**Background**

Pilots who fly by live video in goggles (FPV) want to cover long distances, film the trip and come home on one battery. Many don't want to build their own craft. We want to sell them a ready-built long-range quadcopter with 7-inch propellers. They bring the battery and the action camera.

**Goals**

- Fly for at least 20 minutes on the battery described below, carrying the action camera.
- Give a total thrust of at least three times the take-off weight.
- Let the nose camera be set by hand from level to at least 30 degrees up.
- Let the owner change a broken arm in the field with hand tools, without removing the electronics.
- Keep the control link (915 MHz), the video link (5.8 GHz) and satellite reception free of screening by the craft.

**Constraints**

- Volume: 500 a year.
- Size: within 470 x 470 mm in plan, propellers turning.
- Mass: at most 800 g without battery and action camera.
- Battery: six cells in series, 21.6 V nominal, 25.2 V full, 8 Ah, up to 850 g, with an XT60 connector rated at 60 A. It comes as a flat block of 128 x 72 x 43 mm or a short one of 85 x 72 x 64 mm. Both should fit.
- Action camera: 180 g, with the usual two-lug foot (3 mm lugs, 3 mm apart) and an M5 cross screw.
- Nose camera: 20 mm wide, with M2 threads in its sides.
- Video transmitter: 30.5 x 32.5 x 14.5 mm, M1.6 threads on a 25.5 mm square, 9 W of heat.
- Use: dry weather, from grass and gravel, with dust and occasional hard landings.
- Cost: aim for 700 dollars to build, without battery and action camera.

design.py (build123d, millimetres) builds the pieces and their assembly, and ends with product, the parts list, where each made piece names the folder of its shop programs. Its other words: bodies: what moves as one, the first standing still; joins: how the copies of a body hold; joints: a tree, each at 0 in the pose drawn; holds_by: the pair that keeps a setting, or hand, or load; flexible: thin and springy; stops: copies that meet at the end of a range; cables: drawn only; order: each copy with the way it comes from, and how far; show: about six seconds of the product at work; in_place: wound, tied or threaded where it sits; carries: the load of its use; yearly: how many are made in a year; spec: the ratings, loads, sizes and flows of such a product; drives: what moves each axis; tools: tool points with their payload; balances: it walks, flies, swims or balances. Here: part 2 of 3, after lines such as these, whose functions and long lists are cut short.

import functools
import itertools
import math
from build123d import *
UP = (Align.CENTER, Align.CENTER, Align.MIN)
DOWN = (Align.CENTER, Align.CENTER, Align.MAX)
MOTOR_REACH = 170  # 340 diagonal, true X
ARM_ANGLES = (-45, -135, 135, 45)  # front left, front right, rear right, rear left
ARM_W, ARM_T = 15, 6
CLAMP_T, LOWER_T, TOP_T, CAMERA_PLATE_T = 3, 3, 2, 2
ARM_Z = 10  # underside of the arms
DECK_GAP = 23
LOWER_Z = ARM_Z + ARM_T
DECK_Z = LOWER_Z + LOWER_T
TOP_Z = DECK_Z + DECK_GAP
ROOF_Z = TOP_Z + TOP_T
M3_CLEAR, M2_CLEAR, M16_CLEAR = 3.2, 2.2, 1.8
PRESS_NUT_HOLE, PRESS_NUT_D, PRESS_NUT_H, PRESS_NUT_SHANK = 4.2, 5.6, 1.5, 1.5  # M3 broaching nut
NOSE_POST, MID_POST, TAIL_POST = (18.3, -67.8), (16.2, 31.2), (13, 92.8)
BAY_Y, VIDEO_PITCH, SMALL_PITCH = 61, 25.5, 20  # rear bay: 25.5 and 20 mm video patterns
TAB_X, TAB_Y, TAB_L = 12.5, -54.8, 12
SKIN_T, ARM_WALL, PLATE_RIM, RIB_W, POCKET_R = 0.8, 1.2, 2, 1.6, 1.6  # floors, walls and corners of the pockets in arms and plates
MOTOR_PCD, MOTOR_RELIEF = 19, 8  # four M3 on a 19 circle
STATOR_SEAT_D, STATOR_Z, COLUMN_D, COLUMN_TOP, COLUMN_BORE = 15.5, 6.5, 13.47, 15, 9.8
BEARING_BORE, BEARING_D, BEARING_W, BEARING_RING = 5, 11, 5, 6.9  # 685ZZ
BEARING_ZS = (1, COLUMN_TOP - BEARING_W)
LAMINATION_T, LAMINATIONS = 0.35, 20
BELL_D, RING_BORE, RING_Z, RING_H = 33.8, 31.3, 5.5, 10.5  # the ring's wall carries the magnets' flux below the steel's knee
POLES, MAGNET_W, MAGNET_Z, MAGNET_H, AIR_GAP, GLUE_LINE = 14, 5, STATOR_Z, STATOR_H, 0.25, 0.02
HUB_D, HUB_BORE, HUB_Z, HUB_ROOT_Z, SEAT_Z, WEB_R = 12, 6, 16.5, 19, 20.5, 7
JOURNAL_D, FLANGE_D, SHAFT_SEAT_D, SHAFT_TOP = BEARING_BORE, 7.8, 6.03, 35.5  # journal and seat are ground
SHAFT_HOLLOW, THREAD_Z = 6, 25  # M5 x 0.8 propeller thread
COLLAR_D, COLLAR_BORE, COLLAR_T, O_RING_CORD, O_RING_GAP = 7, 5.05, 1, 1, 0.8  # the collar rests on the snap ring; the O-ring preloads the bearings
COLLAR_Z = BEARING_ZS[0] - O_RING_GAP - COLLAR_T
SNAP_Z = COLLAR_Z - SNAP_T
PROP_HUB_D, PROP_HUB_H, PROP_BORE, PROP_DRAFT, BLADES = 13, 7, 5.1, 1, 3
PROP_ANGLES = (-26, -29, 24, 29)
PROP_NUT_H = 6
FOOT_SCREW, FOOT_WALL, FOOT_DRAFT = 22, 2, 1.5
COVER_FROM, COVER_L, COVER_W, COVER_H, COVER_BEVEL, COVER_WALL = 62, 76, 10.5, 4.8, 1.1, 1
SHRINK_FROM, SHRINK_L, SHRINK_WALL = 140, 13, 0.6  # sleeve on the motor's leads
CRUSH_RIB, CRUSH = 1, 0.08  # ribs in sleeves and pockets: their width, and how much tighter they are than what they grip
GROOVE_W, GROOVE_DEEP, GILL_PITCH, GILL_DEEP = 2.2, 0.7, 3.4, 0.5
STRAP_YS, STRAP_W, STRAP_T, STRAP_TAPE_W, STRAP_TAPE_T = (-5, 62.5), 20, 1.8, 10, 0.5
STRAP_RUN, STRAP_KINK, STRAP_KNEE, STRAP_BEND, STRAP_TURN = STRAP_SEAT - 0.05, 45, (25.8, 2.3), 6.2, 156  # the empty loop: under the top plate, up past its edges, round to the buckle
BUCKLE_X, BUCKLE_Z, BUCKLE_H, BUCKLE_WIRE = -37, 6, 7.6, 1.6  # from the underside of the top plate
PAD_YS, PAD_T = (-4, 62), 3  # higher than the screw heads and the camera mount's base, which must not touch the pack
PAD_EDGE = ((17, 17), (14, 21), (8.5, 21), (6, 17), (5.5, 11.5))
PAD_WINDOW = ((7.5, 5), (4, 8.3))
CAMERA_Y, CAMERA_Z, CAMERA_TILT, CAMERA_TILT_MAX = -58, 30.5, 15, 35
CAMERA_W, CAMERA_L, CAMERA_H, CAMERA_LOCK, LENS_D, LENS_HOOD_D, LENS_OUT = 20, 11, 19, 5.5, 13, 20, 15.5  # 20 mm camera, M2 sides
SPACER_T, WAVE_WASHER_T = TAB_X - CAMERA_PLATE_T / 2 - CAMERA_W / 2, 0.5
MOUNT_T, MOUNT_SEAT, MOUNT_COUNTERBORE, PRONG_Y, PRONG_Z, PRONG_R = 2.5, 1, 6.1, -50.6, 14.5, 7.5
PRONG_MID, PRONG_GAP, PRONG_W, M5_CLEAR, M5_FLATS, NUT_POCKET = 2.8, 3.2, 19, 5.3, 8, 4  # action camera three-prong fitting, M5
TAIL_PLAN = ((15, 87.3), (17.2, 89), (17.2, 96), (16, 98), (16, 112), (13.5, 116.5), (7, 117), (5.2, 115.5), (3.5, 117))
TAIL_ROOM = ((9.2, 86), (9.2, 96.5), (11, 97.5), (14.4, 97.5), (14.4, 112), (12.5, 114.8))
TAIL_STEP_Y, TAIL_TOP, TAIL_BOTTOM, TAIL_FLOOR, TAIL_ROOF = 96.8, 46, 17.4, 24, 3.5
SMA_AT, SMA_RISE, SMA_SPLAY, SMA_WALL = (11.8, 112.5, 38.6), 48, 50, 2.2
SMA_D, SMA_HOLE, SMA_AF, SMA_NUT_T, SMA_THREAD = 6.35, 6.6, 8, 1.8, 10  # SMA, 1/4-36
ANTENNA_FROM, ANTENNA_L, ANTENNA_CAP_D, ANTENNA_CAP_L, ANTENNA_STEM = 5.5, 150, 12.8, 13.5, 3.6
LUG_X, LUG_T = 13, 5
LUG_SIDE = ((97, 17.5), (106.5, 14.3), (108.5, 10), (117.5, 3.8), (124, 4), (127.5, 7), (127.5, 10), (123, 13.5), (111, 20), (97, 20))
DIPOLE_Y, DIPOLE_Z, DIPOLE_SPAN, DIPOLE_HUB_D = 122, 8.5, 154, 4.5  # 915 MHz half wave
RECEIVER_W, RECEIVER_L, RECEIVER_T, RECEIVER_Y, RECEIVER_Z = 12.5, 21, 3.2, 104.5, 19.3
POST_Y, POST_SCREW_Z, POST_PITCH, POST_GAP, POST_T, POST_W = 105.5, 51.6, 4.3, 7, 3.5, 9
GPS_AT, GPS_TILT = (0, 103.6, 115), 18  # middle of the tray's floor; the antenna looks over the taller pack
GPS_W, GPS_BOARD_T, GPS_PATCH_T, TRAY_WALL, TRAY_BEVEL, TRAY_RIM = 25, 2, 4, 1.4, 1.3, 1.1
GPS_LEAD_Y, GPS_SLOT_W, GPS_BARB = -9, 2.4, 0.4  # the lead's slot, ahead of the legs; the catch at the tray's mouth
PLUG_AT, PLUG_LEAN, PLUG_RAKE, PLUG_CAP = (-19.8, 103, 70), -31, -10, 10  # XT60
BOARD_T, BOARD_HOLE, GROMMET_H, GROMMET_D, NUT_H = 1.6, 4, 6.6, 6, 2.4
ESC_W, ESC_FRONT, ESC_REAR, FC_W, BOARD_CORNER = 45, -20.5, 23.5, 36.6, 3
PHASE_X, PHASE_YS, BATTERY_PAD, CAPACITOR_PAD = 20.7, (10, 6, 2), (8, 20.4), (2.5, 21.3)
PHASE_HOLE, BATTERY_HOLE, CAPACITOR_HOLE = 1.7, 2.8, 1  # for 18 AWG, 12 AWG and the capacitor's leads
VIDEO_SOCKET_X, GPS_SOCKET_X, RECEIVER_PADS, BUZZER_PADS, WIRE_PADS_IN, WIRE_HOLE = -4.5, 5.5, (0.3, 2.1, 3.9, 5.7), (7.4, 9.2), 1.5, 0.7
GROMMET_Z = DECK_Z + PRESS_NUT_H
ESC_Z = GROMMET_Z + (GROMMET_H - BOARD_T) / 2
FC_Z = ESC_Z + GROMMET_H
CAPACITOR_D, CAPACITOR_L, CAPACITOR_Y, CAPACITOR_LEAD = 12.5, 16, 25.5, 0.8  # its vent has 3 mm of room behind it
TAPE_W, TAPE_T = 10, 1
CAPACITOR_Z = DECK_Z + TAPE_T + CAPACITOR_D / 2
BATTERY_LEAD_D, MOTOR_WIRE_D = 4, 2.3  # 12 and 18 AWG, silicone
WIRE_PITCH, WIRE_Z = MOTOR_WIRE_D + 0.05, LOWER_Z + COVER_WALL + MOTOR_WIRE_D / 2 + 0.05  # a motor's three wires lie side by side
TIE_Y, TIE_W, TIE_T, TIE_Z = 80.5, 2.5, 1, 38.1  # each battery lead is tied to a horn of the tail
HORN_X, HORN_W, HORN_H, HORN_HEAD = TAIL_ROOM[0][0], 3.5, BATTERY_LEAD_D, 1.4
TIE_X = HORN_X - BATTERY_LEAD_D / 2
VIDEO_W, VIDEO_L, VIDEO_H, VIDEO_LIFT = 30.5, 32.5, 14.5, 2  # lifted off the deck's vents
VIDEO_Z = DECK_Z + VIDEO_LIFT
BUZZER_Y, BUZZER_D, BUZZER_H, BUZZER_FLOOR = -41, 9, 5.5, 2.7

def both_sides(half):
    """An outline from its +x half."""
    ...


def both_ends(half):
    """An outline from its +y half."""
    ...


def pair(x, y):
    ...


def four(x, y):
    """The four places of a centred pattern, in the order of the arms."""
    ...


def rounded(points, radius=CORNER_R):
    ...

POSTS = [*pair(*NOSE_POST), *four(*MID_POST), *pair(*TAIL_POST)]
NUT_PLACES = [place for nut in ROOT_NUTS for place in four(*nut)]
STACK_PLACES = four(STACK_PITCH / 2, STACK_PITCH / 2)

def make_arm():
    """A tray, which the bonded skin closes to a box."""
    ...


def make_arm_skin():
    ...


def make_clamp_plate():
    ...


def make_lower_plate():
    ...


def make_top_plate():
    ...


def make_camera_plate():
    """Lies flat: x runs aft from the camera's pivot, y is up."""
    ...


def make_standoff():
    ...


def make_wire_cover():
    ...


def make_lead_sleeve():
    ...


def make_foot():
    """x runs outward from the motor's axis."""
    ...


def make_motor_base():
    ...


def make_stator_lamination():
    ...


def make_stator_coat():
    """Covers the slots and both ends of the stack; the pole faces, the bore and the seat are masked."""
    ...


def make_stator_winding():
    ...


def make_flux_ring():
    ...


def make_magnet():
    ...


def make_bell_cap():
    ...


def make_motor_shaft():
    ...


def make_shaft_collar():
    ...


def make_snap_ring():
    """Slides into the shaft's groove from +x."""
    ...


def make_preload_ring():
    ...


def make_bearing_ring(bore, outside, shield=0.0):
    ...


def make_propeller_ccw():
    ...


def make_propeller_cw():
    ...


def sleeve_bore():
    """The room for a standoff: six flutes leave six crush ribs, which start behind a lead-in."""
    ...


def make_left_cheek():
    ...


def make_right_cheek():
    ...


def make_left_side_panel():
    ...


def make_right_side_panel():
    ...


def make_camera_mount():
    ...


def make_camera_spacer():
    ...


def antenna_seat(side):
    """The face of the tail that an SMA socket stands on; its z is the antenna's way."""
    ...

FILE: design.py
def make_tail_block():
    """Stands at its height in the craft."""
    middle = Plane(origin=(0, 113, 39.5), x_dir=(1, 0, 0), z_dir=(0, 1, 1))
    with BuildPart() as room:
        with BuildSketch(Plane.XY.offset(TAIL_FLOOR)):
            Polygon(*both_sides(TAIL_ROOM), align=None)
        extrude(amount=TAIL_TOP - TAIL_ROOF - TAIL_FLOOR)
        for side in (1, -1):
            split(bisect_by=antenna_seat(side).offset(-SMA_WALL), keep=Keep.BOTTOM)
        with Locations(middle.offset(-2)):
            Box(12, 30, 10, align=UP, mode=Mode.SUBTRACT)
    with BuildPart() as tail:
        with BuildSketch(Plane.XY.offset(TAIL_BOTTOM)):
            Polygon(*both_sides(TAIL_PLAN), align=None)
        extrude(amount=TAIL_TOP - TAIL_BOTTOM)
        with Locations((0, TAIL_STEP_Y - 10, DECK_Z - 5), (0, TAIL_STEP_Y - 10, TOP_Z + 5)):
            Box(40, 20, 10, mode=Mode.SUBTRACT)  # steps for the two decks
        for side in (1, -1):
            split(bisect_by=antenna_seat(side), keep=Keep.BOTTOM)
        with Locations(middle):
            Box(10, 30, 10, align=UP, mode=Mode.SUBTRACT)
        with Locations(*((x, y, TAIL_TOP) for x, y in pair((POST_GAP + POST_T) / 2, POST_Y))):  # seats for the GPS post's legs
            Box(POST_T, POST_W, 5, align=DOWN)
        with BuildSketch(Plane.YZ):  # lugs for the dipole, open aft
            Polygon(*LUG_SIDE, align=None)
            with Locations((DIPOLE_Y, DIPOLE_Z)):
                Circle(DIPOLE_HUB_D / 2, mode=Mode.SUBTRACT)
                Polygon((0, -1.8), (2.5, -1.8), (6, -2.4), (6, 2.4), (2.5, 1.8), (0, 1.8), align=None, mode=Mode.SUBTRACT)
        lug = extrude(amount=LUG_T / 2, both=True, mode=Mode.PRIVATE)
        with Locations(*pair(LUG_X, 0)):
            add(lug)
        with BuildSketch(Plane.YZ):  # lug for the GPS post
            with Locations((POST_Y, (TAIL_TOP + POST_SCREW_Z - 5) / 2)):
                Rectangle(6, POST_SCREW_Z - TAIL_TOP + 5)
            with Locations((POST_Y, POST_SCREW_Z)):
                Circle(3)
                Circle(M2_CLEAR / 2, mode=Mode.SUBTRACT)
        extrude(amount=POST_GAP / 2, both=True)
        add(room.part, mode=Mode.SUBTRACT)
        for side in (1, -1):
            with BuildSketch(antenna_seat(side).offset(-SMA_WALL)):  # keys the socket's flange
                RegularPolygon(SMA_AF / 2 + 0.25, 6, major_radius=False)
            extrude(amount=-SMA_THREAD, mode=Mode.SUBTRACT)
        with Locations(antenna_seat(1), antenna_seat(-1), middle):  # the middle hole takes a single antenna
            Cylinder(SMA_HOLE / 2, 2 * SMA_WALL + 1, mode=Mode.SUBTRACT)
        with BuildSketch(middle):
            RegularPolygon(SMA_AF / 2 + 0.25, 6, major_radius=False)
        extrude(amount=-0.6, mode=Mode.SUBTRACT)
        with BuildSketch(Plane.YZ.offset(HORN_X), Plane.YZ.offset(-HORN_X - HORN_W)):  # two horns, waisted for the ties, take a pull on the battery leads
            with Locations((TIE_Y, TIE_Z)):
                with Locations((-TIE_W / 2 - HORN_HEAD, 0)):
                    Rectangle(TAIL_PLAN[1][1] - TIE_Y + TIE_W / 2 + HORN_HEAD, HORN_H + 2 * TIE_T, align=(Align.MIN, Align.CENTER))
                Rectangle(TIE_W + 0.3, HORN_H + 2 * TIE_T, mode=Mode.SUBTRACT)
                Rectangle(TIE_W + 0.3, HORN_H)
        extrude(amount=HORN_W)
        with Locations(*((x, y, DECK_Z) for x, y in pair(*TAIL_POST))):
            add(sleeve_bore(), mode=Mode.SUBTRACT)
        with Locations(*((x, y, DECK_Z + DECK_GAP / 2) for x, y in pair(TAIL_PLAN[1][0], TAIL_POST[1]))):  # sunk fields between the ribs of the sides
            Box(2 * GILL_DEEP, 4, 17, mode=Mode.SUBTRACT)
        with BuildSketch(Plane.YZ):  # the receiver's bay, with a band under it
            Polygon((86, 16), (98, 16), (98, RECEIVER_Z), (105, RECEIVER_Z), (105, 16), (118, 16), (118, TAIL_FLOOR - 1.1), (86, TAIL_FLOOR - 1.1), align=None)
        extrude(amount=RECEIVER_W / 2 + 0.3, both=True, mode=Mode.SUBTRACT)
        with Locations((0, TAIL_STEP_Y + 1.5, TAIL_TOP)):
            Box(6, 6, 8, mode=Mode.SUBTRACT)  # way up for the GPS wires
    return tail.part


GPS_PLANE = Plane(origin=GPS_AT).rotated((GPS_TILT, 0, 0))


def make_gps_holder():
    """Stands at its height in the craft."""
    inside, thick = GPS_W + 0.4, GPS_BOARD_T + GPS_PATCH_T
    half, outside, deep = inside / 2, inside + 2 * TRAY_WALL, thick + 0.4
    with BuildPart() as holder:
        with BuildSketch(GPS_PLANE.offset(-TRAY_WALL)):
            RectangleRounded(outside, outside, 3.5)
        extrude(amount=TRAY_WALL + deep)
        chamfer(holder.faces().sort_by(Axis(GPS_PLANE.origin, GPS_PLANE.z_dir))[0].edges(), TRAY_BEVEL)
        with BuildSketch(Plane.YZ.offset(POST_GAP / 2), Plane.YZ.offset(-POST_GAP / 2 - POST_T)):  # two legs
            Polygon((POST_Y - POST_W / 2, TAIL_TOP), (POST_Y + POST_W / 2, TAIL_TOP), (POST_Y + POST_W / 2, GPS_AT[2] - 6), (POST_Y + 7, GPS_AT[2] + 2.3),
                    (POST_Y - 8, GPS_AT[2] - 2.6), (POST_Y - 5, GPS_AT[2] - 8), align=None)
            with Locations(*((POST_Y, POST_SCREW_Z + k * POST_PITCH) for k in range(3))):
                Circle(M2_CLEAR / 2, mode=Mode.SUBTRACT)
        extrude(amount=POST_T)
        with Locations((0, POST_Y + POST_W / 2, GPS_AT[2] + 1)):  # a web joins the legs above the tail's lug
            Box(POST_GAP, 2, GPS_AT[2] - 56, align=(Align.CENTER, Align.MAX, Align.MAX))
        with BuildSketch(GPS_PLANE):
            RectangleRounded(inside, inside, 2)
            with Locations((-outside / 2, 0)):
                Rectangle(8, inside)  # the module slides in from the right
        extrude(amount=deep, mode=Mode.SUBTRACT)
        with BuildSketch(GPS_PLANE.offset(deep)):  # rim, with two corner lips and a tab over the patch
            RectangleRounded(outside, outside, 3.5)
            Polygon(*both_sides(((5.5, -outside), (5.5, -half), (half, -half + 6), (half, half - 2), (half - 2, half), (5.5, half), (4, half - 2))), align=None, mode=Mode.SUBTRACT)
        extrude(amount=TRAY_RIM)
        with BuildSketch(GPS_PLANE.offset(deep + TRAY_RIM)):  # the tab stands proud
            Polygon(*both_sides(((4, half - 2), (5.5, half), (5.5, outside / 2))), align=None)
        extrude(amount=1, taper=20)
        with Locations(GPS_PLANE.offset(deep)), Locations(*pair(half - 2.5, 1.8 - half), (0, half - 1)):  # nubs that press on the patch
            Cone(0.5, 0.9, deep - thick + CRUSH / 2, align=DOWN)
        with BuildSketch(Plane(GPS_PLANE.from_local_coords((-half, 0, deep)), GPS_PLANE.x_dir, -GPS_PLANE.y_dir)):  # the rim springs over the patch, and its barb keeps it in
            Polygon((-TRAY_WALL, 0), (-0.2, thick - deep - GPS_BARB), (0, thick - deep - GPS_BARB), (0, 0), align=None)
        extrude(amount=3, both=True)
        with BuildSketch(GPS_PLANE):  # the lead slides in along this slot
            with Locations((3.5 - outside / 2, GPS_LEAD_Y)):
                SlotOverall(outside, GPS_SLOT_W)
        extrude(amount=-TRAY_WALL, mode=Mode.SUBTRACT)
    return holder.part


def make_buzzer_holder():
    with BuildPart() as holder:
        Cylinder(BUZZER_D / 2 + 1.4, BUZZER_FLOOR + 4, align=UP)
        with Locations((0, 0, BUZZER_FLOOR)):
            Cylinder(BUZZER_D / 2 + 0.1, 4, align=UP, mode=Mode.SUBTRACT)
        chamfer(holder.edges().group_by(Axis.Z)[-1].sort_by(SortBy.RADIUS)[0], 0.3)
        with Locations(*pair(7.2, 0)):  # stands on the bar between the nose vents, and leaves them open
            Box(10, 20, 1.5, align=UP, mode=Mode.SUBTRACT)
    return holder.part


def make_battery_pad():
    with BuildPart() as pad:
        with BuildSketch():
            add(rounded(both_ends(both_sides(PAD_EDGE))))
            add(rounded(both_ends(both_sides(PAD_WINDOW))), mode=Mode.SUBTRACT)
        extrude(amount=PAD_T)
    return pad.part


# ---------------------------------------------------------------- Boards

def make_board(width, front, rear):
    with BuildPart() as board:
        with BuildSketch():
            with Locations((0, (front + rear) / 2)):
                RectangleRounded(width, rear - front, BOARD_CORNER)
            with Locations(*STACK_PLACES):
                Circle(BOARD_HOLE / 2, mode=Mode.SUBTRACT)
        extrude(amount=BOARD_T)
    return board.part

def make_speed_controller():
    with BuildPart() as board:
        add(make_board(ESC_W, ESC_FRONT, ESC_REAR))
        for places, hole in (([place for y in PHASE_YS for place in four(PHASE_X, y)], PHASE_HOLE), (pair(*BATTERY_PAD), BATTERY_HOLE), (pair(*CAPACITOR_PAD), CAPACITOR_HOLE)):
            with Locations(*places):
                Cylinder(hole / 2, BOARD_T, align=UP, mode=Mode.SUBTRACT)
    return board.part


def make_flight_controller():
    edge = WIRE_PADS_IN - FC_W / 2
    with BuildPart() as board:
        add(make_board(FC_W, -FC_W / 2, FC_W / 2))
        with Locations(*((edge, y) for y in RECEIVER_PADS), *((x, edge) for x in BUZZER_PADS)):
            Cylinder(WIRE_HOLE / 2, BOARD_T, align=UP, mode=Mode.SUBTRACT)
    return board.part


# ---------------------------------------------------------------- Bought units

def make_grommet():
    with BuildPart() as grommet:
        Cylinder(GROMMET_D / 2, GROMMET_H, align=UP)
        chamfer(grommet.edges().filter_by(GeomType.CIRCLE), 0.7)
        with Locations((0, 0, GROMMET_H / 2)):
            Cylinder(GROMMET_D / 2, BOARD_T, mode=Mode.SUBTRACT)
            Cylinder(BOARD_HOLE / 2, BOARD_T)
        Cylinder(1.5, GROMMET_H, align=UP, mode=Mode.SUBTRACT)
    return grommet.part


def make_capacitor():
    """Lies along y; its leads are bent down into the board, and give when the board moves on its grommets."""
    reach, drop = CAPACITOR_PAD[1] - CAPACITOR_Y, ESC_Z - 0.5 - CAPACITOR_Z
    with BuildPart() as capacitor:
        with BuildSketch(Plane.XZ):
            Circle(CAPACITOR_D / 2)
        extrude(amount=-CAPACITOR_L)
        fillet(capacitor.edges().filter_by(GeomType.CIRCLE), 0.6)
        for x, y in pair(CAPACITOR_PAD[0], reach):
            with BuildLine() as lead:
                FilletPolyline((x, 0, 0), (x, y, 0), (x, y, drop), radius=1.2)
            with BuildSketch(Plane.XZ):
                with Locations((x, 0)):
                    Circle(CAPACITOR_LEAD / 2)
            sweep(path=lead.wire())
    return capacitor.part


def make_capacitor_tape():
    with BuildPart() as tape:
        Box(TAPE_W, TAPE_W, TAPE_T, align=UP)
    return tape.part


def make_cable_tie():
    """Closed round a battery lead, about its axis, and the horn beside it."""
    with BuildSketch() as bundle:
        Circle(BATTERY_LEAD_D / 2)
        Rectangle(BATTERY_LEAD_D / 2 + HORN_W, HORN_H, align=(Align.MIN, Align.CENTER))
    with BuildPart() as tie:
        with BuildSketch(Plane.XZ):
            add(bundle.sketch)
            offset(amount=TIE_T)
            add(bundle.sketch, mode=Mode.SUBTRACT)
        extrude(amount=TIE_W / 2, both=True)
        with Locations((-BATTERY_LEAD_D / 2 - 0.1, 0, 0)):
            Box(3.6, 4.7, 5, align=(Align.MAX, Align.CENTER, Align.CENTER))
    return tie.part


def make_video_unit():
    with BuildPart() as unit:
        Box(VIDEO_W, VIDEO_L, VIDEO_H, align=UP)
        fillet(unit.edges().filter_by(Axis.Z), 1.5)
        with Locations((0, 0, VIDEO_H)), GridLocations(3, 1, 8, 1):
            Box(1.5, 22, 0.8, align=DOWN, mode=Mode.SUBTRACT)  # cooling grooves
        with GridLocations(VIDEO_PITCH, VIDEO_PITCH, 2, 2):
            Cylinder(0.8, 4, align=UP, mode=Mode.SUBTRACT)
    return unit.part


def make_video_spacer():
    with BuildPart() as spacer:
        Cylinder(1.75, VIDEO_LIFT, align=UP)
        Cylinder(M16_CLEAR / 2, VIDEO_LIFT, align=UP, mode=Mode.SUBTRACT)
    return spacer.part


def make_camera():
    with BuildPart() as camera:
        Box(CAMERA_W, CAMERA_L, CAMERA_H)
        fillet(camera.edges().filter_by(Axis.Y), 1.5)
        with BuildSketch(Plane.XZ):
            Circle(7.5)
        extrude(amount=LENS_OUT - 4)
        with BuildSketch(Plane.XZ.offset(LENS_OUT - 5)) as hood:
            RegularPolygon(LENS_HOOD_D / 2 - 0.4, 6, major_radius=False, rotation=30)
            fillet(hood.vertices(), 6)
        extrude(amount=4)
        with BuildSketch(Plane.XZ.offset(LENS_OUT - 1)):
            Circle(8.3)
        extrude(amount=1)
        with BuildSketch(Plane.XZ.offset(LENS_OUT)):
            Circle(LENS_D / 2)
        extrude(amount=-2.5, mode=Mode.SUBTRACT)
        with Locations(*((side * CAMERA_W / 2, 0, z) for side in (1, -1) for z in (0, CAMERA_LOCK))):
            Cylinder(1, 7, rotation=(0, 90, 0), mode=Mode.SUBTRACT)
    return camera.part


def make_camera_lens():
    with BuildPart() as lens:
        with BuildSketch():
            with BuildLine():
                Polyline((0, -2), (0, 0), (LENS_D / 2, 0), (LENS_D / 2, -0.7))
                TangentArc((0, -2), (LENS_D / 2, -0.7), tangent=(1, 0))
            make_face()
        revolve(axis=Axis.Y)
    return lens.part


def make_buzzer():
    with BuildPart() as buzzer:
        Cylinder(BUZZER_D / 2, BUZZER_H, align=UP)
        with Locations((0, 0, BUZZER_H)):
            Cylinder(0.9, 1, align=DOWN, mode=Mode.SUBTRACT)
    return buzzer.part


def make_receiver():
    with BuildPart() as receiver:
        Box(RECEIVER_W, RECEIVER_L, RECEIVER_T, align=UP)
        fillet(receiver.edges().filter_by(Axis.Y), 0.8)
    return receiver.part


def make_gps_layer(thick, feed=0.0):
    with BuildPart() as layer:
        with BuildSketch():
            RectangleRounded(GPS_W, GPS_W, 2)
        extrude(amount=thick)
        if feed:
            with Locations((0, -2, thick)):
                Cone(feed / 2, feed / 4, 0.25, align=UP)
    return layer.part


def make_dipole():
    end, hub = DIPOLE_SPAN / 2, DIPOLE_HUB_D / 2
    half = ((end, 0), (end, 1), (end - 0.6, 1.5), (end - 10, 1.5), (end - 10.5, 0.75), (19, 0.75), (19, 1.5), (16, hub), (10, hub), (3, 3.3))
    with BuildPart() as dipole:
        with BuildSketch():
            Polygon(*both_sides(half), align=None)
        revolve(axis=Axis.X)
        with Locations(Rot(55, 0, 0)):
            Cone(3, 2, 8, align=UP)
    return dipole.part


def make_antenna_socket():
    """z = 0 is the inside of the wall."""
    with BuildPart() as socket:
        with BuildSketch():
            RegularPolygon(SMA_AF / 2, 6, major_radius=False)
        extrude(amount=-1.6)
        Cylinder(SMA_D / 2, SMA_THREAD + 1, align=UP)
        Cylinder(1.4, 4.5, align=DOWN)
    return socket.part


def make_antenna_coupling():
    with BuildPart() as nut:
        with BuildSketch():
            RegularPolygon(SMA_AF / 2, 6, major_radius=False)
        extrude(amount=6)
        Cylinder(SMA_AF / 2 - 0.1, 8.5, align=UP)
        Cylinder(SMA_D / 2, SMA_THREAD + 1 - SMA_WALL - ANTENNA_FROM, align=UP, mode=Mode.SUBTRACT)
    return nut.part


def make_video_antenna():
    cap, stem, neck = ANTENNA_CAP_D / 2, ANTENNA_STEM / 2, ANTENNA_L - ANTENNA_CAP_L
    with BuildPart() as antenna:
        with BuildSketch(Plane.XZ) as section:
            Polygon((0, 8.5), (3.1, 8.5), (3.1, 17), (2.3, 21), (2.3, 26), (stem, 27), (stem, neck - 3.5), (2.9, neck - 3.5), (2.9, neck), (cap, neck),
                    (cap, ANTENNA_L), (0, ANTENNA_L), align=None)
            fillet(section.vertices().group_by(Axis.X)[-1], 2)
        revolve(axis=Axis.Z)
    return antenna.part


def xt60_outline(grow):
    w, t = 7.8 + grow, 4 + grow
    with BuildSketch() as shape:
        Polygon((w, -t), (w, t), (-w + 2.6, t), (-w, t - 2.6), (-w, -t + 2.6), (-w + 2.6, -t), align=None)
    return shape.sketch


def plug_tongues():
    """The plug's two broad walls reach down into its cap."""
    with BuildPart() as tongues:
        with BuildSketch(Plane.XZ):
            Polygon(*both_sides(((2, -1.5), (3.5, 0))), align=None)
        extrude(amount=4, both=True)
        Box(10, 6, 4, mode=Mode.SUBTRACT)
    return tongues.part


def make_battery_plug():
    shell, mouth, flange = xt60_outline(0), xt60_outline(-0.8), xt60_outline(0.3)
    with BuildPart() as plug:
        extrude(shell, amount=16, dir=(0, 0, 1))
        extrude(flange, amount=1, dir=(0, 0, 1))
        add(plug_tongues())
        extrude(Pos(0, 0, 8) * mouth, amount=8, dir=(0, 0, 1), mode=Mode.SUBTRACT)
        with Locations(*pair(3.6, 0)):
            Cylinder(1.75, 14.5, align=UP)
    return plug.part


def make_plug_cap():
    with BuildPart() as cap:
        for z, grow in ((0, -0.8), (3, 0), (PLUG_CAP, 0)):
            with BuildSketch(Plane.XY.offset(z)):
                add(xt60_outline(grow))
        loft(ruled=True)
        with Locations((0, 0, PLUG_CAP)):
            add(plug_tongues(), mode=Mode.SUBTRACT)
    return cap.part


def strap_band(half):
    eye = (BUCKLE_H + BUCKLE_WIRE + STRAP_T) / 2 + 0.05
    with BuildSketch() as band:
        with BuildLine():
            run = Line((-STRAP_RUN, -STRAP_T / 2), (STRAP_RUN, -STRAP_T / 2))
            left, right = JernArc(run @ 1, (1, 0), STRAP_T, STRAP_KINK), JernArc(run @ 0, (-1, 0), STRAP_T, -STRAP_KINK)
            knee = TangentArc(left @ 1, STRAP_KNEE, tangent=left % 1)
            bend = JernArc(knee @ 1, knee % 1, STRAP_BEND, STRAP_TURN)
            TangentArc(bend @ 1, (BUCKLE_X, BUCKLE_Z + eye), tangent=bend % 1)
            sag = JernArc(right @ 1, right % 1, STRAP_BEND, STRAP_KINK + 10)
            TangentArc(sag @ 1, (BUCKLE_X, BUCKLE_Z - eye), tangent=sag % 1)
            offset(amount=half, side=Side.BOTH)
        make_face()
    return band.sketch


def make_battery_strap():
    band = strap_band(STRAP_T / 2)
    with BuildPart() as strap:
        with BuildSketch(Plane.XZ):
            add(band)
            with Locations((BUCKLE_X, BUCKLE_Z)), GridLocations(1, BUCKLE_H, 1, 2):  # eyes round the buckle
                Circle(BUCKLE_WIRE / 2 + STRAP_T + 0.2)
                Circle(BUCKLE_WIRE / 2, mode=Mode.SUBTRACT)
        extrude(amount=STRAP_W / 2, both=True)
    return strap.part


def make_strap_tape():
    """The tape that is sewn along the strap's back and takes its pull."""
    outer, band = strap_band(STRAP_T / 2 + STRAP_TAPE_T), strap_band(STRAP_T / 2)
    with BuildPart() as tape:
        with BuildSketch(Plane.XZ) as section:
            add(outer)
            add(band, mode=Mode.SUBTRACT)
            with Locations((BUCKLE_X + 3, BUCKLE_Z + 4)):
                Rectangle(80, 30, align=Align.MIN, mode=Mode.INTERSECT)
            add(section.faces().sort_by(Axis.Y)[0], mode=Mode.SUBTRACT)
            end = section.vertices().sort_by(Axis.X)[-1]
            with BuildLine(mode=Mode.PRIVATE) as reach:
                CenterArc(end, 2.5, 90, 90)
            with Locations(max((v for e in section.edges() for v in e.find_intersection_points(reach.edge())), key=lambda v: v.Y)):  # the seam across its end
                Circle(STRAP_TAPE_T / 2, mode=Mode.SUBTRACT)
        extrude(amount=STRAP_TAPE_W / 2, both=True)
    return tape.part


def make_strap_buckle():
    with BuildPart() as buckle:
        with BuildLine(Plane.YZ) as ring:
            FilletPolyline(*four(STRAP_W / 2 + 1.3, BUCKLE_H / 2), radius=1.2, close=True)
        with BuildSketch(Plane(ring.wire() @ 0, z_dir=ring.wire() % 0)):
            Circle(BUCKLE_WIRE / 2)
        sweep(path=ring.wire())
    return buckle.part


# ---------------------------------------------------------------- Screws and nuts

def make_button_screw(d, length):
    """ISO 7380"""
    head, high, key = {3: (5.7, 1.65, 2), 5: (9.5, 2.75, 3)}[d]
    with BuildPart() as screw:
        with BuildSketch(Plane.XZ):
            with BuildLine():
                Polyline((key * 0.65, high), (0, high), (0, -length), (d * 0.38, -length), (d / 2, d * 0.12 - length), (d / 2, 0), (head / 2, 0), (head / 2, high * 0.15))
                RadiusArc((head / 2, high * 0.15), (key * 0.65, high), -head / 2)
            make_face()
        revolve(axis=Axis.Z)
        with BuildSketch(Plane.XY.offset(high)):
            RegularPolygon(key / 2, 6, major_radius=False)
        extrude(amount=-0.6 * high, mode=Mode.SUBTRACT)
    return screw.part


def make_cap_screw(d, length):
    """ISO 4762"""
    head, key = {1.6: (3, 1.5), 2: (3.8, 1.5), 3: (5.5, 2.5)}[d]
    with BuildPart() as screw:
        Cylinder(head / 2, d, align=UP)
        Cylinder(d / 2, length, align=DOWN)
        rims = screw.edges().filter_by(GeomType.CIRCLE).sort_by(Axis.Z)
        chamfer([rims[0], rims[-1]], 0.1 * d)
        with BuildSketch(Plane.XY.offset(d)):
            RegularPolygon(key / 2, 6, major_radius=False)
        extrude(amount=-0.55 * d, mode=Mode.SUBTRACT)
    return screw.part


def make_nut(d, flats, high, flange=0.0, collar=0.0):
    with BuildPart() as nut:
        with BuildSketch():
            RegularPolygon(flats / 2, 6, major_radius=False)
        extrude(amount=high - collar)
        Cone(0.48 * flats + 1.7 * (high - collar), 0.48 * flats, high - collar, align=UP, mode=Mode.INTERSECT)
        if flange:
            Cylinder(flange / 2, 1, align=UP)
        if collar:  # holds the nylon ring
            Cylinder(0.47 * flats, high, align=UP)
            fillet(nut.edges().group_by(Axis.Z)[-1], 0.6)
        Cylinder(d / 2, high, align=UP, mode=Mode.SUBTRACT)
    return nut.part


def make_wave_washer():
    """DIN 137, M2, drawn flat; locks a camera screw"""
    with BuildPart() as washer:
        Cylinder(2.5, WAVE_WASHER_T, align=UP)
        Cylinder(M2_CLEAR / 2, WAVE_WASHER_T, align=UP, mode=Mode.SUBTRACT)
    return washer.part


def make_press_nut():
    """The knurled shank, 4.7 over its teeth, cuts its own splines in the hole; it is drawn plain"""
    with BuildPart() as nut:
        Cylinder(PRESS_NUT_D / 2, PRESS_NUT_H, align=UP)
        Cylinder(PRESS_NUT_HOLE / 2 + 0.04, PRESS_NUT_SHANK, align=DOWN)
        Cylinder(1.5, 4, mode=Mode.SUBTRACT)
    return nut.part


# ---------------------------------------------------------------- Places

ARMS = [Rot(0, 0, a) for a in ARM_ANGLES]
MOTORS = [arm * Pos(MOTOR_REACH, 0, LOWER_Z) for arm in ARMS]
ROTORS = [Pos(motor.position) * Rot(0, 0, a) for motor, a in zip(MOTORS, PROP_ANGLES)]
FLIP = Rot(180, 0, 0)
ARM_SEATS = [place * (Pos(0, 0, ARM_Z) if k % 2 else Pos(0, 0, LOWER_Z) * FLIP) for k, place in enumerate(ARMS)]  # every other arm is turned over
CAMERA = Pos(0, CAMERA_Y, CAMERA_Z) * Rot(-CAMERA_TILT, 0, 0)
SEATS = [antenna_seat(side).location for side in (1, -1)]
PLUG = Pos(PLUG_AT) * Rot(PLUG_RAKE, PLUG_LEAN, 0)
FACE_X = Plane.YZ.location  # a flat piece stood up, its z along +x

if __name__ == "__main__":
    arm, skin, foot, cover, standoff, camera_plate = make_arm(), make_arm_skin(), make_foot(), make_wire_cover(), make_standoff(), make_camera_plate()
    base, lamination, winding, ring, magnet = make_motor_base(), make_stator_lamination(), make_stator_winding(), make_flux_ring(), make_magnet()
    cap, shaft, collar, snap_ring, cw, ccw = make_bell_cap(), make_motor_shaft(), make_shaft_collar(), make_snap_ring(), make_propeller_cw(), make_propeller_ccw()
    inner_ring, outer_ring, preload_ring = make_bearing_ring(BEARING_BORE, BEARING_RING), make_bearing_ring(BEARING_RING + 0.1, BEARING_D, 0.3), make_preload_ring()
    m3x8, m3x10, m3x14, m3x18 = (make_button_screw(3, length) for length in (8, 10, 14, 18))
    stack_screw, video_screw, camera_screw = make_cap_screw(3, 20), make_cap_screw(1.6, 8), make_cap_screw(2, 6)
    m3_nut, press_nut, prop_nut, sma_nut = make_nut(3, 5.5, NUT_H), make_press_nut(), make_nut(5, M5_FLATS, PROP_NUT_H, 11, 1.8), make_nut(SMA_D, SMA_AF, SMA_NUT_T)
    grommet, spacer, pad, socket, coupling, antenna = make_grommet(), make_camera_spacer(), make_battery_pad(), make_antenna_socket(), make_antenna_coupling(), make_video_antenna()
    strap, tape, buckle = make_battery_strap(), make_strap_tape(), make_strap_buckle()
    wave_washer, coat, lead_sleeve, video_spacer, tie = make_wave_washer(), make_stator_coat(), make_lead_sleeve(), make_video_spacer(), make_cable_tie()
    camera_screws = [CAMERA * Pos(side * (TAB_X + CAMERA_PLATE_T / 2), 0, z) * Rot(0, side * 90, 0) for side in (1, -1) for z in (0, CAMERA_LOCK)]
    assembly = Compound(children=[
        Pos(0, 0, LOWER_Z) * make_lower_plate(),  # Lower plate-1
        Pos(0, 0, ARM_Z - CLAMP_T) * make_clamp_plate(),  # Clamp plate-1
        Pos(0, 0, TOP_Z) * make_top_plate(),  # Top plate-1
        *[place * arm for place in ARM_SEATS],  # Arm
        *[place * Pos(0, 0, ARM_T - SKIN_T) * skin for place in ARM_SEATS],  # Arm skin
        *[Pos(x, y, DECK_Z) * press_nut for x, y in (*NUT_PLACES, *STACK_PLACES)],  # Press nut
        *[Pos(x, y, DECK_Z) * standoff for x, y in POSTS],  # Standoff
        *[Pos(x, y, ARM_Z - CLAMP_T) * FLIP * m3x14 for x, y in NUT_PLACES],  # Arm screw
        *[Pos(x, y, ARM_Z - CLAMP_T) * FLIP * m3x18 for x, y in four(*MID_POST)],  # Post screw
        *[Pos(x, y, LOWER_Z) * FLIP * m3x8 for x, y in (*pair(*NOSE_POST), *pair(*TAIL_POST))],  # Deck screw
        *[Pos(x, y, ROOF_Z) * m3x8 for x, y in POSTS[4:]],  # Deck screw
        *[Pos(x, y, ROOF_Z + MOUNT_SEAT) * m3x10 for x, y in POSTS[:4]],  # Mount screw
        *[place * Pos(COVER_FROM, 0, LOWER_Z) * cover for place in ARMS],  # Wire cover
        *[place * Pos(SHRINK_FROM, 0, WIRE_Z) * lead_sleeve for place in ARMS],  # Lead sleeve
        *[place * Pos(MOTOR_REACH, 0, 0) * foot for place in ARMS],  # Foot
        *[place * Pos(MOTOR_REACH + FOOT_SCREW, 0, ARM_Z - FOOT_WALL) * FLIP * m3x8 for place in ARMS],  # Foot screw
        *[place * base for place in MOTORS],  # Motor base
        *[place * hole * Pos(0, 0, -ARM_T) * FLIP * m3x10 for place in MOTORS for hole in PolarLocations(MOTOR_PCD / 2, 4, 45)],  # Motor screw
        *[place * Pos(0, 0, STATOR_Z + k * LAMINATION_T) * lamination for place in MOTORS for k in range(LAMINATIONS)],  # Stator lamination
        *[place * Pos(0, 0, STATOR_Z) * coat for place in MOTORS],  # Stator coat
        *[place * Pos(0, 0, STATOR_Z) * winding for place in MOTORS],  # Stator winding
        *[place * Pos(0, 0, z) * outer_ring for place in MOTORS for z in BEARING_ZS],  # Bearing outer ring
        *[place * Pos(0, 0, z) * inner_ring for place in MOTORS for z in BEARING_ZS],  # Bearing inner ring
        *[place * shaft for place in ROTORS],  # Motor shaft
        *[place * cap for place in ROTORS],  # Bell cap
        *[place * Pos(0, 0, RING_Z) * ring for place in ROTORS],  # Flux ring
        *[place * Pos(0, 0, MAGNET_Z) * Rot(0, 0, k * 360 / POLES) * magnet for place in ROTORS for k in range(POLES)],  # Magnet
        *[place * Pos(0, 0, BEARING_ZS[0] - O_RING_GAP / 2) * preload_ring for place in ROTORS],  # Preload ring
        *[place * Pos(0, 0, COLLAR_Z) * collar for place in ROTORS],  # Shaft collar
        *[place * Pos(0, 0, SNAP_Z) * snap_ring for place in MOTORS],  # Snap ring
        *[place * Pos(0, 0, SEAT_Z) * Rot(0, 0, 60) * cw for place in ROTORS[0::2]],  # Propeller CW
        *[place * Pos(0, 0, SEAT_Z) * Rot(0, 0, 60) * ccw for place in ROTORS[1::2]],  # Propeller CCW
        *[place * Pos(0, 0, SEAT_Z + PROP_HUB_H) * prop_nut for place in ROTORS[:2]],  # Front propeller nut
        *[place * Pos(0, 0, SEAT_Z + PROP_HUB_H) * prop_nut for place in ROTORS[2:]],  # Rear propeller nut
        *[Pos(x, y, LOWER_Z) * FLIP * stack_screw for x, y in STACK_PLACES],  # Stack screw
        *[Pos(x, y, GROMMET_Z + k * GROMMET_H) * grommet for k in range(2) for x, y in STACK_PLACES],  # Grommet
        *[Pos(x, y, GROMMET_Z + 2 * GROMMET_H) * m3_nut for x, y in STACK_PLACES],  # Nylon nut
        Pos(0, 0, ESC_Z) * make_speed_controller(),  # Speed controller-1
        Pos(0, 0, FC_Z) * make_flight_controller(),  # Flight controller-1
        Pos(0, CAPACITOR_Y, CAPACITOR_Z) * make_capacitor(),  # Capacitor-1
        Pos(0, CAPACITOR_Y + CAPACITOR_L / 2, DECK_Z) * make_capacitor_tape(),  # Capacitor tape-1
        *[Pos(0, TIE_Y, TIE_Z) * Rot(0, 0, a) * Pos(TIE_X, 0) * tie for a in (0, 180)],  # Cable tie
        Pos(0, BAY_Y, VIDEO_Z) * make_video_unit(),  # Video unit-1
        *[Pos(x, BAY_Y + y, DECK_Z) * video_spacer for x, y in four(VIDEO_PITCH / 2, VIDEO_PITCH / 2)],  # Video spacer
        *[Pos(x, BAY_Y + y, LOWER_Z) * FLIP * video_screw for x, y in four(VIDEO_PITCH / 2, VIDEO_PITCH / 2)],  # Video screw
        Pos(0, BUZZER_Y, DECK_Z) * make_buzzer_holder(),  # Buzzer holder-1
        Pos(0, BUZZER_Y, DECK_Z + BUZZER_FLOOR) * make_buzzer(),  # Buzzer-1
        *[Pos(x - CAMERA_PLATE_T / 2, CAMERA_Y, CAMERA_Z) * FACE_X * camera_plate for x in (TAB_X, -TAB_X)],  # Camera plate
        CAMERA * make_camera(),  # Camera-1
        CAMERA * Pos(0, 2.5 - LENS_OUT, 0) * make_camera_lens(),  # Camera lens-1
        *[CAMERA * Pos(x, 0, 0) * FACE_X * spacer for x in (CAMERA_W / 2, -CAMERA_W / 2 - SPACER_T)],  # Camera spacer
        *[place * wave_washer for place in camera_screws],  # Wave washer
        *[place * Pos(0, 0, WAVE_WASHER_T) * camera_screw for place in camera_screws],  # Camera screw
        Pos(0, 0, DECK_Z) * make_left_cheek(),  # Left cheek-1
        Pos(0, 0, DECK_Z) * make_right_cheek(),  # Right cheek-1
        Pos(0, 0, DECK_Z) * make_left_side_panel(),  # Left side panel-1
        Pos(0, 0, DECK_Z) * make_right_side_panel(),  # Right side panel-1
        Pos(0, 0, ROOF_Z) * make_camera_mount(),  # Camera mount-1
        Pos(-PRONG_W / 2, PRONG_Y, ROOF_Z + PRONG_Z) * Rot(0, -90, 0) * make_button_screw(5, 25),  # Prong screw-1
        Pos(PRONG_W / 2 + 1, PRONG_Y, ROOF_Z + PRONG_Z) * FACE_X * FLIP * make_nut(5, M5_FLATS, 5, 11.8),  # Prong nut-1
        make_tail_block(),  # Tail block-1
        *[seat * Pos(0, 0, -SMA_WALL) * socket for seat in SEATS],  # Antenna socket
        *[seat * sma_nut for seat in SEATS],  # Socket nut
        *[seat * Pos(0, 0, ANTENNA_FROM) * coupling for seat in SEATS],  # Antenna coupling
        *[seat * Pos(0, 0, ANTENNA_FROM) * antenna for seat in SEATS],  # Video antenna
        Pos(0, RECEIVER_Y, RECEIVER_Z) * make_receiver(),  # Receiver-1
        Pos(0, DIPOLE_Y, DIPOLE_Z) * make_dipole(),  # Dipole-1
        make_gps_holder(),  # GPS holder-1
        Pos(POST_GAP / 2 + POST_T, POST_Y, POST_SCREW_Z) * FACE_X * make_cap_screw(2, 16),  # GPS screw-1
        Pos(-POST_GAP / 2 - POST_T, POST_Y, POST_SCREW_Z) * Rot(0, -90, 0) * make_nut(2, 4, 1.6),  # GPS nut-1
        GPS_PLANE.location * make_gps_layer(GPS_BOARD_T),  # GPS module-1
        GPS_PLANE.location * Pos(0, 0, GPS_BOARD_T) * make_gps_layer(GPS_PATCH_T, 3),  # GPS patch-1
        PLUG * make_plug_cap(),  # Plug cap-1
        PLUG * Pos(0, 0, PLUG_CAP) * make_battery_plug(),  # Battery plug-1
        *[Pos(0, y, ROOF_Z) * pad for y in PAD_YS],  # Battery pad
        *[Pos(0, y, TOP_Z) * strap for y in STRAP_YS],  # Battery strap
        *[Pos(0, y, TOP_Z) * tape for y in STRAP_YS],  # Strap tape
        *[Pos(BUCKLE_X, y, TOP_Z + BUCKLE_Z) * buckle for y in STRAP_YS],  # Strap buckle
    ])


# ---------------------------------------------------------------- Product

def copies(piece, first, last=None):
    return [f"{piece}-{k}" for k in range(first, (last or first) + 1)]


def share(piece, motor, each):
    """The copies of a piece that belong to motor 1 to 4."""
    return copies(piece, (motor - 1) * each + 1, motor * each)


def thread(d, pitch, start, end, male=False):
    return {"male": male, "d": d, "pitch": pitch, "from": list(start), "to": list(end)}


def made(folder, material, finish, *threads):
    return {"folder": folder, "material": material, "finish": finish, **({"threads": list(threads)} if threads else {})}


def bought(name, material, finish, grams, *threads):
    return {"bought": name, "material": material, "finish": finish, "grams": grams, **({"threads": list(threads)} if threads else {})}


WIRE_COLOURS = {"black": "#1c1c1e", "red": "#d0222c", "green": "#1f9a62", "yellow": "#e2c31c", "blue": "#2a72c8", "white": "#e6e6e6"}


def cable(d, colour, points, first=None, last=None, body="frame"):
    """A cable through points, leaving along first and arriving along last; body carries its first point."""
    spots = [Vector(p) for p in points]
    ways = [(b - a).normalized() + (c - b).normalized() for a, b, c in zip(spots, spots[1:], spots[2:])]
    ways = [Vector(first) if first else spots[1] - spots[0], *ways, Vector(last) if last else spots[-1] - spots[-2]]
    return {"d": d, "finish": f"{WIRE_COLOURS[colour]} rubber",
            "through": [["frame" if k else body, list(p), list(w.normalized())] for k, (p, w) in enumerate(zip(spots, ways))]}


def at(place, x, y, z):
    return (place * Pos(x, y, z)).position

def motor_wire(sx, sy, phase):
    """From a winding, through the wire cover and under the hood, to its pad on the speed controller."""
    across, pad = WIRE_PITCH * (1 - phase), ESC_Z + BOARD_T + MOTOR_WIRE_D / 2
    level = (SHRINK_FROM + SHRINK_L + 1, SHRINK_FROM + SHRINK_L - 2, SHRINK_FROM, COVER_FROM + 10, COVER_FROM + 3)
    run = ((MOTOR_REACH - 10.5, LOWER_Z + 4.2), *((u, WIRE_Z) for u in level), (COVER_FROM - 1, WIRE_Z + 0.7), (52, DECK_Z + 3.3), (44, DECK_Z + 3.8))
    points = [at(ARMS[3], u, across, z) for u, z in run]
    lane = [(PHASE_X + 2.25 * phase, y, pad + 0.2 - 0.35 * phase) for y in (17 - phase, PHASE_YS[phase] + 4 + phase)]
    points += [(24 + 2 * phase, 25.5 - 1.5 * phase, pad - 0.4 - 0.5 * phase), *lane, (PHASE_X, PHASE_YS[phase], pad + 0.1)]
    return cable(MOTOR_WIRE_D, "black", [(sx * x, sy * y, z) for x, y, z in points], last=(-0.6 * sx * phase, -sy, 0))


def battery_lead(side, colour):
    """Past the capacitor, clear over the video unit, through the tie and up to the plug."""
    level = [(side * TIE_X, y, TIE_Z) for y in (52, 60, TIE_Y - 3, TIE_Y - 1, TIE_Y + 1)]
    run = [(side * BATTERY_PAD[0], BATTERY_PAD[1], ESC_Z + BOARD_T + 2), (side * BATTERY_PAD[0], 31, 32.5), (side * TIE_X, 43, TIE_Z - 0.7), *level]
    return cable(BATTERY_LEAD_D, colour, [*run, (side * 6.3, 86.5, TIE_Z + 0.9), (side * 3.9 - 0.7, 92.3, 43.9), (side * 2.6 - 5, 95.5, 55 + side), at(PLUG, side * 3.6, 0, 0)],
                 first=(0, 1, 0.5), last=at(PLUG, 0, 0, 1) - PLUG.position)


def edge_run(side, offset):
    """Four wires lie one over the other along a side panel, clear of the video unit's fins, and turn down behind it."""
    x = side * VIDEO_W / 2
    return [*((x, y, 37.8 + offset) for y in (50, 71, 75)), (x, 80.5 + offset, 34), (side * 11, 81.5 + offset, 29.5)]


def gps_wire(k, colour):
    """Aft along the video unit's edge, under the horn, then twisted with the other three up the post."""
    x, z = 1.05 * (k - 1.5), FC_Z + BOARD_T + 1.5
    twist = [Vector(0, 99.5, 53 + 4.5 * n) + Vector(1.1, 0).rotate(Axis.Z, 90 * (k + n)) for n in range(12)]
    return cable(0.9, colour, [(GPS_SOCKET_X + x, FC_W / 2, z), (6.5 + x, 26, 36.5), (10.5 + x, 37, 38.5 + x), *edge_run(1, x), (5 + x, 87, 30), (x, 94, 32),
                               (x, 98.5, 40), (x, 99, 47), *twist, at(GPS_PLANE.location, x, GPS_LEAD_Y, -4), at(GPS_PLANE.location, x, GPS_LEAD_Y, 0)], first=(0, 1, 0))


def receiver_wire(k, colour):
    x = k - 1.5
    return cable(0.9, colour, [(WIRE_PADS_IN - FC_W / 2, RECEIVER_PADS[k], FC_Z + BOARD_T), (-15.5 - x, 8, 38), (-9 - x, 24, 39.5), (-11.5 - x, 38, 38.5 + x), *edge_run(-1, x),
                               (-4.5 - x, 83, 24), (-x, 88, 21.3), (-x, RECEIVER_Y - RECEIVER_L / 2, 21)], first=(0, 0, 1), last=(0, 1, 0))


def ribbon_wire(k, colour):
    x, low, high = k - 3.5, ESC_Z + BOARD_T + 1.5, FC_Z + BOARD_T + 1.5
    turn = [Vector(x, ESC_FRONT - 2, (low + high) / 2) + Vector(0, 0, (low - high) / 2).rotate(Axis.X, -a) for a in range(0, 181, 45)]
    return cable(0.9, colour, [(x, ESC_FRONT, low), *turn, (x, -FC_W / 2, high)])


ROTOR_NAMES = ("front left", "front right", "rear right", "rear left")
PROPELLERS = ("Propeller CW-1", "Propeller CCW-1", "Propeller CW-2", "Propeller CCW-2")
PROPELLER_NUTS = (*copies("Front propeller nut", 1, 2), *copies("Rear propeller nut", 1, 2))
SLEEVES = ("Left cheek-1", "Right cheek-1", "Left side panel-1", "Right side panel-1", "Right side panel-1", "Left side panel-1", "Tail block-1", "Tail block-1")  # on each standoff
ABOVE, BELOW = [0, 0, 1], [0, 0, -1]
SHELL, ANODISED, BRIGHT = "#1f2023 plastic", "black anodised", "zinc steel"
CAMERA_UNIT, GPS_UNIT = "digital FPV camera 20 mm, with coaxial lead", "GPS module M10, 25 x 25, patch antenna, 5 V"
ANTENNA_UNIT, SOCKET_UNIT, PLUG_UNIT = "5.8 GHz LHCP antenna 150 mm, SMA", "SMA bulkhead socket with nut, on a U.FL pigtail", "XT60H battery plug with cap, 60 A"
STRAP_UNIT, PROP_NUT = "hook-and-loop battery strap 20 x 330 with steel buckle", "flanged nylon-insert lock nut M5, low"


def put(names, way, travel):
    return {"put": [names] if isinstance(names, str) else list(names), "from": list(way), "travel": travel}


def motor_steps(n):
    lower, upper = ([f"Bearing outer ring-{k}", f"Bearing inner ring-{k}"] for k in (2 * n - 1, 2 * n))
    (first, *sheets), magnets = share("Stator lamination", n, LAMINATIONS), share("Magnet", n, POLES)
    # The sheets are stacked on a mandrel with the same flat and baked into one core, which is coated and wound before it meets the base
    stator = [{"put": [first]}, *(put(name, ABOVE, 12) for name in sheets), {"put": [f"Stator coat-{n}"], "in_place": "poured"}, {"put": [f"Stator winding-{n}"], "in_place": "wound"}]
    # North poles, then south poles, slide into the comb; the cured bell is balanced to G6.3 with dabs of epoxy putty, which are left out
    bell = [{"put": [f"Bell cap-{n}"]}, put(f"Motor shaft-{n}", BELOW, 25), put(f"Flux ring-{n}", BELOW, 20), put(magnets[0::2], BELOW, 20), put(magnets[1::2], BELOW, 20)]
    # While the shaft is pressed in, a tube anvil backs the upper bearing's inner ring through the empty lower seat;
    # the lower bearing then slides over the shaft and is pressed home by its outer ring, with the base held by its lugs
    return {"group": f"motor {n}", "steps": [
        {"put": [f"Motor base-{n}"]}, put(upper, ABOVE, 10),
        {"group": f"stator {n}", "steps": stator}, put(f"@stator {n}", ABOVE, 12),
        {"group": f"bell {n}", "steps": bell}, put(f"@bell {n}", ABOVE, 25), put(lower, BELOW, 10),
        put(f"Preload ring-{n}", BELOW, 8), put(f"Shaft collar-{n}", BELOW, 8), put(f"Snap ring-{n}", at(ARMS[n - 1], 1, 0, 0), 10)]}


def arm_steps(n):
    return {"group": f"arm {n}", "steps": [{"put": [f"Arm-{n}"]}, put(f"Arm skin-{n}", BELOW if n % 2 else ABOVE, 5)]}


def board_steps(name, board, first):
    return {"group": name, "steps": [{"put": [board]}, put(copies("Grommet", first, first + 3), ABOVE, 8)]}


ANTENNA_WAYS = [antenna_seat(side).z_dir for side in (1, -1)]

product = {
    "name": "7 inch long-range FPV quadcopter",
    "yearly": 500,
    "pieces": {
        "Lower plate": made("lower_plate", "aluminium 6061-T6", ANODISED),  # soft enough for the broaching nuts
        "Clamp plate": made("clamp_plate", "aluminium 6061-T6", ANODISED),
        "Top plate": made("top_plate", "aluminium 6061-T6", ANODISED),
        "Camera plate": made("camera_plate", "aluminium 6061-T6", ANODISED),
        "Arm": made("arm", "aluminium 7075-T6", ANODISED),
        "Arm skin": made("arm_skin", "aluminium 7075-T6", ANODISED),
        "Standoff": made("standoff", "aluminium 6061-T6", ANODISED),
        "Wire cover": made("wire_cover", "PVC", SHELL),
        "Foot": made("foot", "TPU", "#c4202f plastic"),
        "Motor base": made("motor_base", "aluminium 7075-T6", ANODISED),
        "Stator lamination": made("stator_lamination", "electrical steel M270-35A", "steel"),  # strip with a bonding varnish
        "Motor shaft": made("motor_shaft", "titanium grade 5", "titanium",
                            thread(5, 0.8, (0, 0, THREAD_Z), (0, 0, SHAFT_TOP), True)),
        "Bell cap": made("bell_cap", "aluminium 7075-T6", ANODISED),
        "Flux ring": made("flux_ring", "mild steel S235", "#2b2c30 paint"),
        "Shaft collar": made("shaft_collar", "brass C360", "brass"),
        "Propeller CW": made("propeller_cw", "PC", "#6f7682 plastic"),
        "Propeller CCW": made("propeller_ccw", "PC", "#6f7682 plastic"),
        "Speed controller": made("speed_controller", "FR4", "black plastic"),
        "Flight controller": made("flight_controller", "FR4", "black plastic"),
        "Left cheek": made("left_cheek", "PA12", SHELL),
        "Right cheek": made("right_cheek", "PA12", SHELL),
        "Left side panel": made("left_side_panel", "PA12", SHELL),
        "Right side panel": made("right_side_panel", "PA12", SHELL),
        "Camera mount": made("camera_mount", "PA12", SHELL),
        "Camera spacer": made("camera_spacer", "PA12", SHELL),
        "Tail block": made("tail_block", "PA12", SHELL),
        "GPS holder": made("gps_holder", "PA12", SHELL),
        "Buzzer holder": made("buzzer_holder", "PA12", SHELL),
        "Battery pad": made("battery_pad", "rubber EPDM", "#2c2c2f rubber"),
        "Stator winding": bought("enamelled copper wire 0.65 mm, 180 C, 12 coils of 10 turns, in delta", "copper", "copper", 10),
        "Stator coat": bought("insulating epoxy resin powder, 180 C, fused on 0.2 mm thick", "epoxy resin", "#2c8a6b paint", 0.5),
        "Lead sleeve": {**bought("heat-shrink sleeve 9 to 4.5, 13 long", "polyolefin", "#202124 rubber", 0.15), "flexible": True},
        "Magnet": bought("arc magnet N52H, 7 x 5 x 1.4, nickel plated", "neodymium", "nickel", 0.36),  # north and south inward by turns
        "Bearing outer ring": {"bought": "BEARING 685"},
        "Bearing inner ring": {"bought": "BEARING 685"},
        "Preload ring": {"bought": "ORING 5x1"},
        "Press nut": bought("broaching nut M3 for laminate and aluminium, knurled shank, type KF2", "steel", BRIGHT, 0.3, thread(3, 0.5, (0, 0, -PRESS_NUT_SHANK), (0, 0, PRESS_NUT_H))),
        # Frame, stack and GPS screws come with a thread-locking patch
        "Arm screw": {"bought": "ISO7380 M3x14", "finish": BRIGHT},
        "Post screw": {"bought": "ISO7380 M3x18", "finish": BRIGHT},
        "Deck screw": {"bought": "ISO7380 M3x8", "finish": BRIGHT},
        "Mount screw": {"bought": "ISO7380 M3x10", "finish": BRIGHT},
        "Foot screw": {"bought": "ISO7380 M3x8", "finish": BRIGHT},
        "Motor screw": {"bought": "ISO7380 M3x10", "finish": BRIGHT},
        "Snap ring": bought("retaining washer 3.2 for a 5 mm shaft, DIN 6799", "steel", "blackened steel", 0.1),
        "Stack screw": {"bought": "ISO4762 M3x20", "finish": "blackened steel"},
        "Video screw": {"bought": "ISO4762 M1.6x8", "finish": "blackened steel"},
        "Camera screw": {"bought": "ISO4762 M2x6", "finish": "blackened steel"},
        "Wave washer": {"bought": "DIN137 M2", "finish": "blackened steel"},
        "Prong screw": {"bought": "ISO7380 M5x25", "finish": BRIGHT},  # finger tight until a camera's two lugs fill the gaps
        "GPS screw": {"bought": "ISO4762 M2x16", "finish": BRIGHT},
        "GPS nut": {"bought": "ISO4032 M2", "finish": "blackened steel"},
        "Nylon nut": bought("nylon hexagon nut M3", "PA6", "black plastic", 0.05, thread(3, 0.5, (0, 0, 0), (0, 0, NUT_H))),
        "Prong nut": bought("flange nut M5, DIN 6923", "steel", "zinc steel", 2.1, thread(5, 0.8, (0, 0, 0), (0, 0, 5))),
        "Front propeller nut": bought(PROP_NUT, "steel", "blackened steel", 1.8, thread(5, 0.8, (0, 0, 0), (0, 0, PROP_NUT_H))),
        "Rear propeller nut": bought(PROP_NUT, "steel", "zinc steel", 1.8, thread(5, 0.8, (0, 0, 0), (0, 0, PROP_NUT_H))),
        "Grommet": bought("silicone damping grommet M3 x 6.6, for a 4 mm hole", "silicone", "#3a3a3d rubber", 0.13),
        "Capacitor": bought("electrolytic capacitor 680 uF 35 V, low ESR, 12.5 x 16", "aluminium", "black plastic", 3),
        "Capacitor tape": bought("double-sided foam tape 10 x 10 x 1", "foam", "black rubber", 0.05),
        "Cable tie": {**bought("cable tie 2.5 x 100, nylon, 80 N", "PA6", "black plastic", 0.25), "flexible": True},
        "Video spacer": bought("nylon spacer 1.8 x 3.5 x 2", "PA6", "black plastic", 0.02),
        # It idles at low power until the craft is armed. In flight 5 m/s from the nose and the louvres pass all six faces, and leave by the deck's vents and the tail:
        # 9 W / (50 W/m2K x 38 cm2) = 47 K
        "Video unit": bought("digital video transmitter 5.8 GHz, 7.4 to 26.4 V, 9 W", "aluminium", "dark grey paint", 28,
                             *(thread(1.6, 0.35, (x, y, 0), (x, y, 4)) for x, y in four(VIDEO_PITCH / 2, VIDEO_PITCH / 2))),
        "Camera": bought(CAMERA_UNIT, "aluminium", "#2a2b2f paint", 7.8,
                         *(thread(2, 0.4, (side * CAMERA_W / 2, 0, z), (side * (CAMERA_W / 2 - 3.5), 0, z)) for side in (1, -1) for z in (0, CAMERA_LOCK))),
        "Camera lens": bought(CAMERA_UNIT, "glass", "#141c1c plastic", 0.5),
        "Buzzer": bought("active buzzer 9 mm, 5 V 30 mA", "PBT", "black plastic", 0.8),
        "Receiver": bought("915 MHz control receiver in clear sleeve, 5 V", "FR4", "#8d9094 plastic", 1.5),
        "Dipole": bought("915 MHz T dipole antenna, U.FL", "TPE", "black rubber", 3.4),
        "GPS module": bought(GPS_UNIT, "FR4", "#12382e plastic", 4),
        "GPS patch": bought(GPS_UNIT, "ceramic", "#ece8e6 paint", 8.5),
        "Antenna socket": bought(SOCKET_UNIT, "brass", "gold", 2.6, thread(SMA_D, 0.706, (0, 0, 0), (0, 0, SMA_THREAD + 1), True)),
        "Socket nut": bought("SMA panel nut 1/4-36", "brass", "gold", 0.4, thread(SMA_D, 0.706, (0, 0, 0), (0, 0, SMA_NUT_T))),
        "Antenna coupling": bought(ANTENNA_UNIT, "brass", "gold", 2.5, thread(SMA_D, 0.706, (0, 0, 0), (0, 0, SMA_THREAD + 1 - SMA_WALL - ANTENNA_FROM))),
        "Video antenna": bought(ANTENNA_UNIT, "PC", SHELL, 7),
        "Battery plug": bought(PLUG_UNIT, "PA6", "#f5b81c plastic", 3.6),
        "Plug cap": bought(PLUG_UNIT, "PA6", "#3a3c42 plastic", 0.6),
        "Battery strap": bought(STRAP_UNIT, "fabric", "#1b1b1d fabric", 5.3),  # one end passes the buckle and folds back; drawn as a closed loop
        "Strap tape": bought(STRAP_UNIT, "fabric", "#b4b7c0 fabric", 0.5),
        "Strap buckle": bought(STRAP_UNIT, "steel", "chrome", 0.9),
    },
    "bodies": {
        "frame": ["Lower plate-1"],
        **{f"{name} rotor": [*(f"{piece}-{n}" for piece in ("Motor shaft", "Bell cap", "Flux ring", "Preload ring", "Shaft collar", "Snap ring")), *share("Magnet", n, POLES),
                             *share("Bearing inner ring", n, 2), PROPELLERS[n - 1], PROPELLER_NUTS[n - 1]] for n, name in enumerate(ROTOR_NAMES, 1)},
        "camera": ["Camera-1", "Camera lens-1", *copies("Camera spacer", 1, 2), *copies("Wave washer", 1, 4), *copies("Camera screw", 1, 4)],
    },
    "joins": [
        *([nut, "Lower plate-1", "press"] for nut in copies("Press nut", 1, 12)),
        *(join for n in range(1, 5) for join in (
            [f"Arm skin-{n}", f"Arm-{n}", "glue"],  # toughened two-part epoxy on every wall and boss, cured between flat plates; seven screws clamp it too
            [f"Wire cover-{n}", f"Arm-{n}" if n % 2 else f"Arm skin-{n}", "glue"],  # double-sided tape
            [f"Snap ring-{n}", f"Motor shaft-{n}", "snap"],
            *([name, f"Motor base-{n}", "glue"] for name in share("Motor screw", n, 4)),  # thread locker
            [f"Motor shaft-{n}", f"Bell cap-{n}", "press"],  # wetted with activator and retaining compound: the seat bears the lock nut's drag
            [f"Flux ring-{n}", f"Bell cap-{n}", "press"],  # wetted with retaining compound
            [f"Stator coat-{n}", f"Stator lamination-{n * LAMINATIONS}", "glue"],
            [f"Stator winding-{n}", f"Stator coat-{n}", "glue"],  # varnished
            *([*sheets, "glue"] for sheets in itertools.pairwise(share("Stator lamination", n, LAMINATIONS))),
            *([name, f"Motor base-{n}", "press"] for name in share("Bearing outer ring", n, 2)),
            [f"Bearing inner ring-{2 * n}", f"Motor shaft-{n}", "press"],  # a light fit, up to the shoulder; the lower ring slides, and the O-ring holds it up
            *([name, f"Motor base-{n}", "glue"] for name in share("Stator lamination", n, LAMINATIONS)),
            *([name, f"Flux ring-{n}", "glue"] for name in share("Magnet", n, POLES)))),
        *([name, "Top plate-1", "glue"] for name in copies("Battery pad", 1, 2)),
        ["Capacitor-1", "Speed controller-1", "solder"],
        ["Capacitor tape-1", "Lower plate-1", "glue"],
        ["Capacitor-1", "Capacitor tape-1", "glue"],
        *([name, "Tail block-1", "tie"] for name in copies("Cable tie", 1, 2)),
        *([shell, f"Standoff-{n}", "press"] for n, shell in enumerate(SLEEVES, 1)),  # crush ribs
        ["Prong nut-1", "Camera mount-1", "press"],  # crush ribs
        ["Buzzer-1", "Buzzer holder-1", "glue"],
        # These two stick by thin double-sided tape, and peel off to be changed
        ["Buzzer holder-1", "Lower plate-1", "glue"],
        ["Receiver-1", "Tail block-1", "glue"],
        ["GPS patch-1", "GPS holder-1", "snap"],
        ["Dipole-1", "Tail block-1", "snap"],
    ],
    "joints": [
        *({"name": name, "type": "hinge", "on": "frame", "moves": f"{name} rotor", "at": list(place.position), "axis": ABOVE} for name, place in zip(ROTOR_NAMES, MOTORS)),
        {"name": "camera tilt", "type": "hinge", "on": "frame", "moves": "camera", "at": [0, CAMERA_Y, CAMERA_Z], "axis": [-1, 0, 0],
         "range": [-CAMERA_TILT, CAMERA_TILT_MAX - CAMERA_TILT], "holds_by": ["Camera spacer-1", "Camera plate-1"]},  # clamped by the four screws
    ],
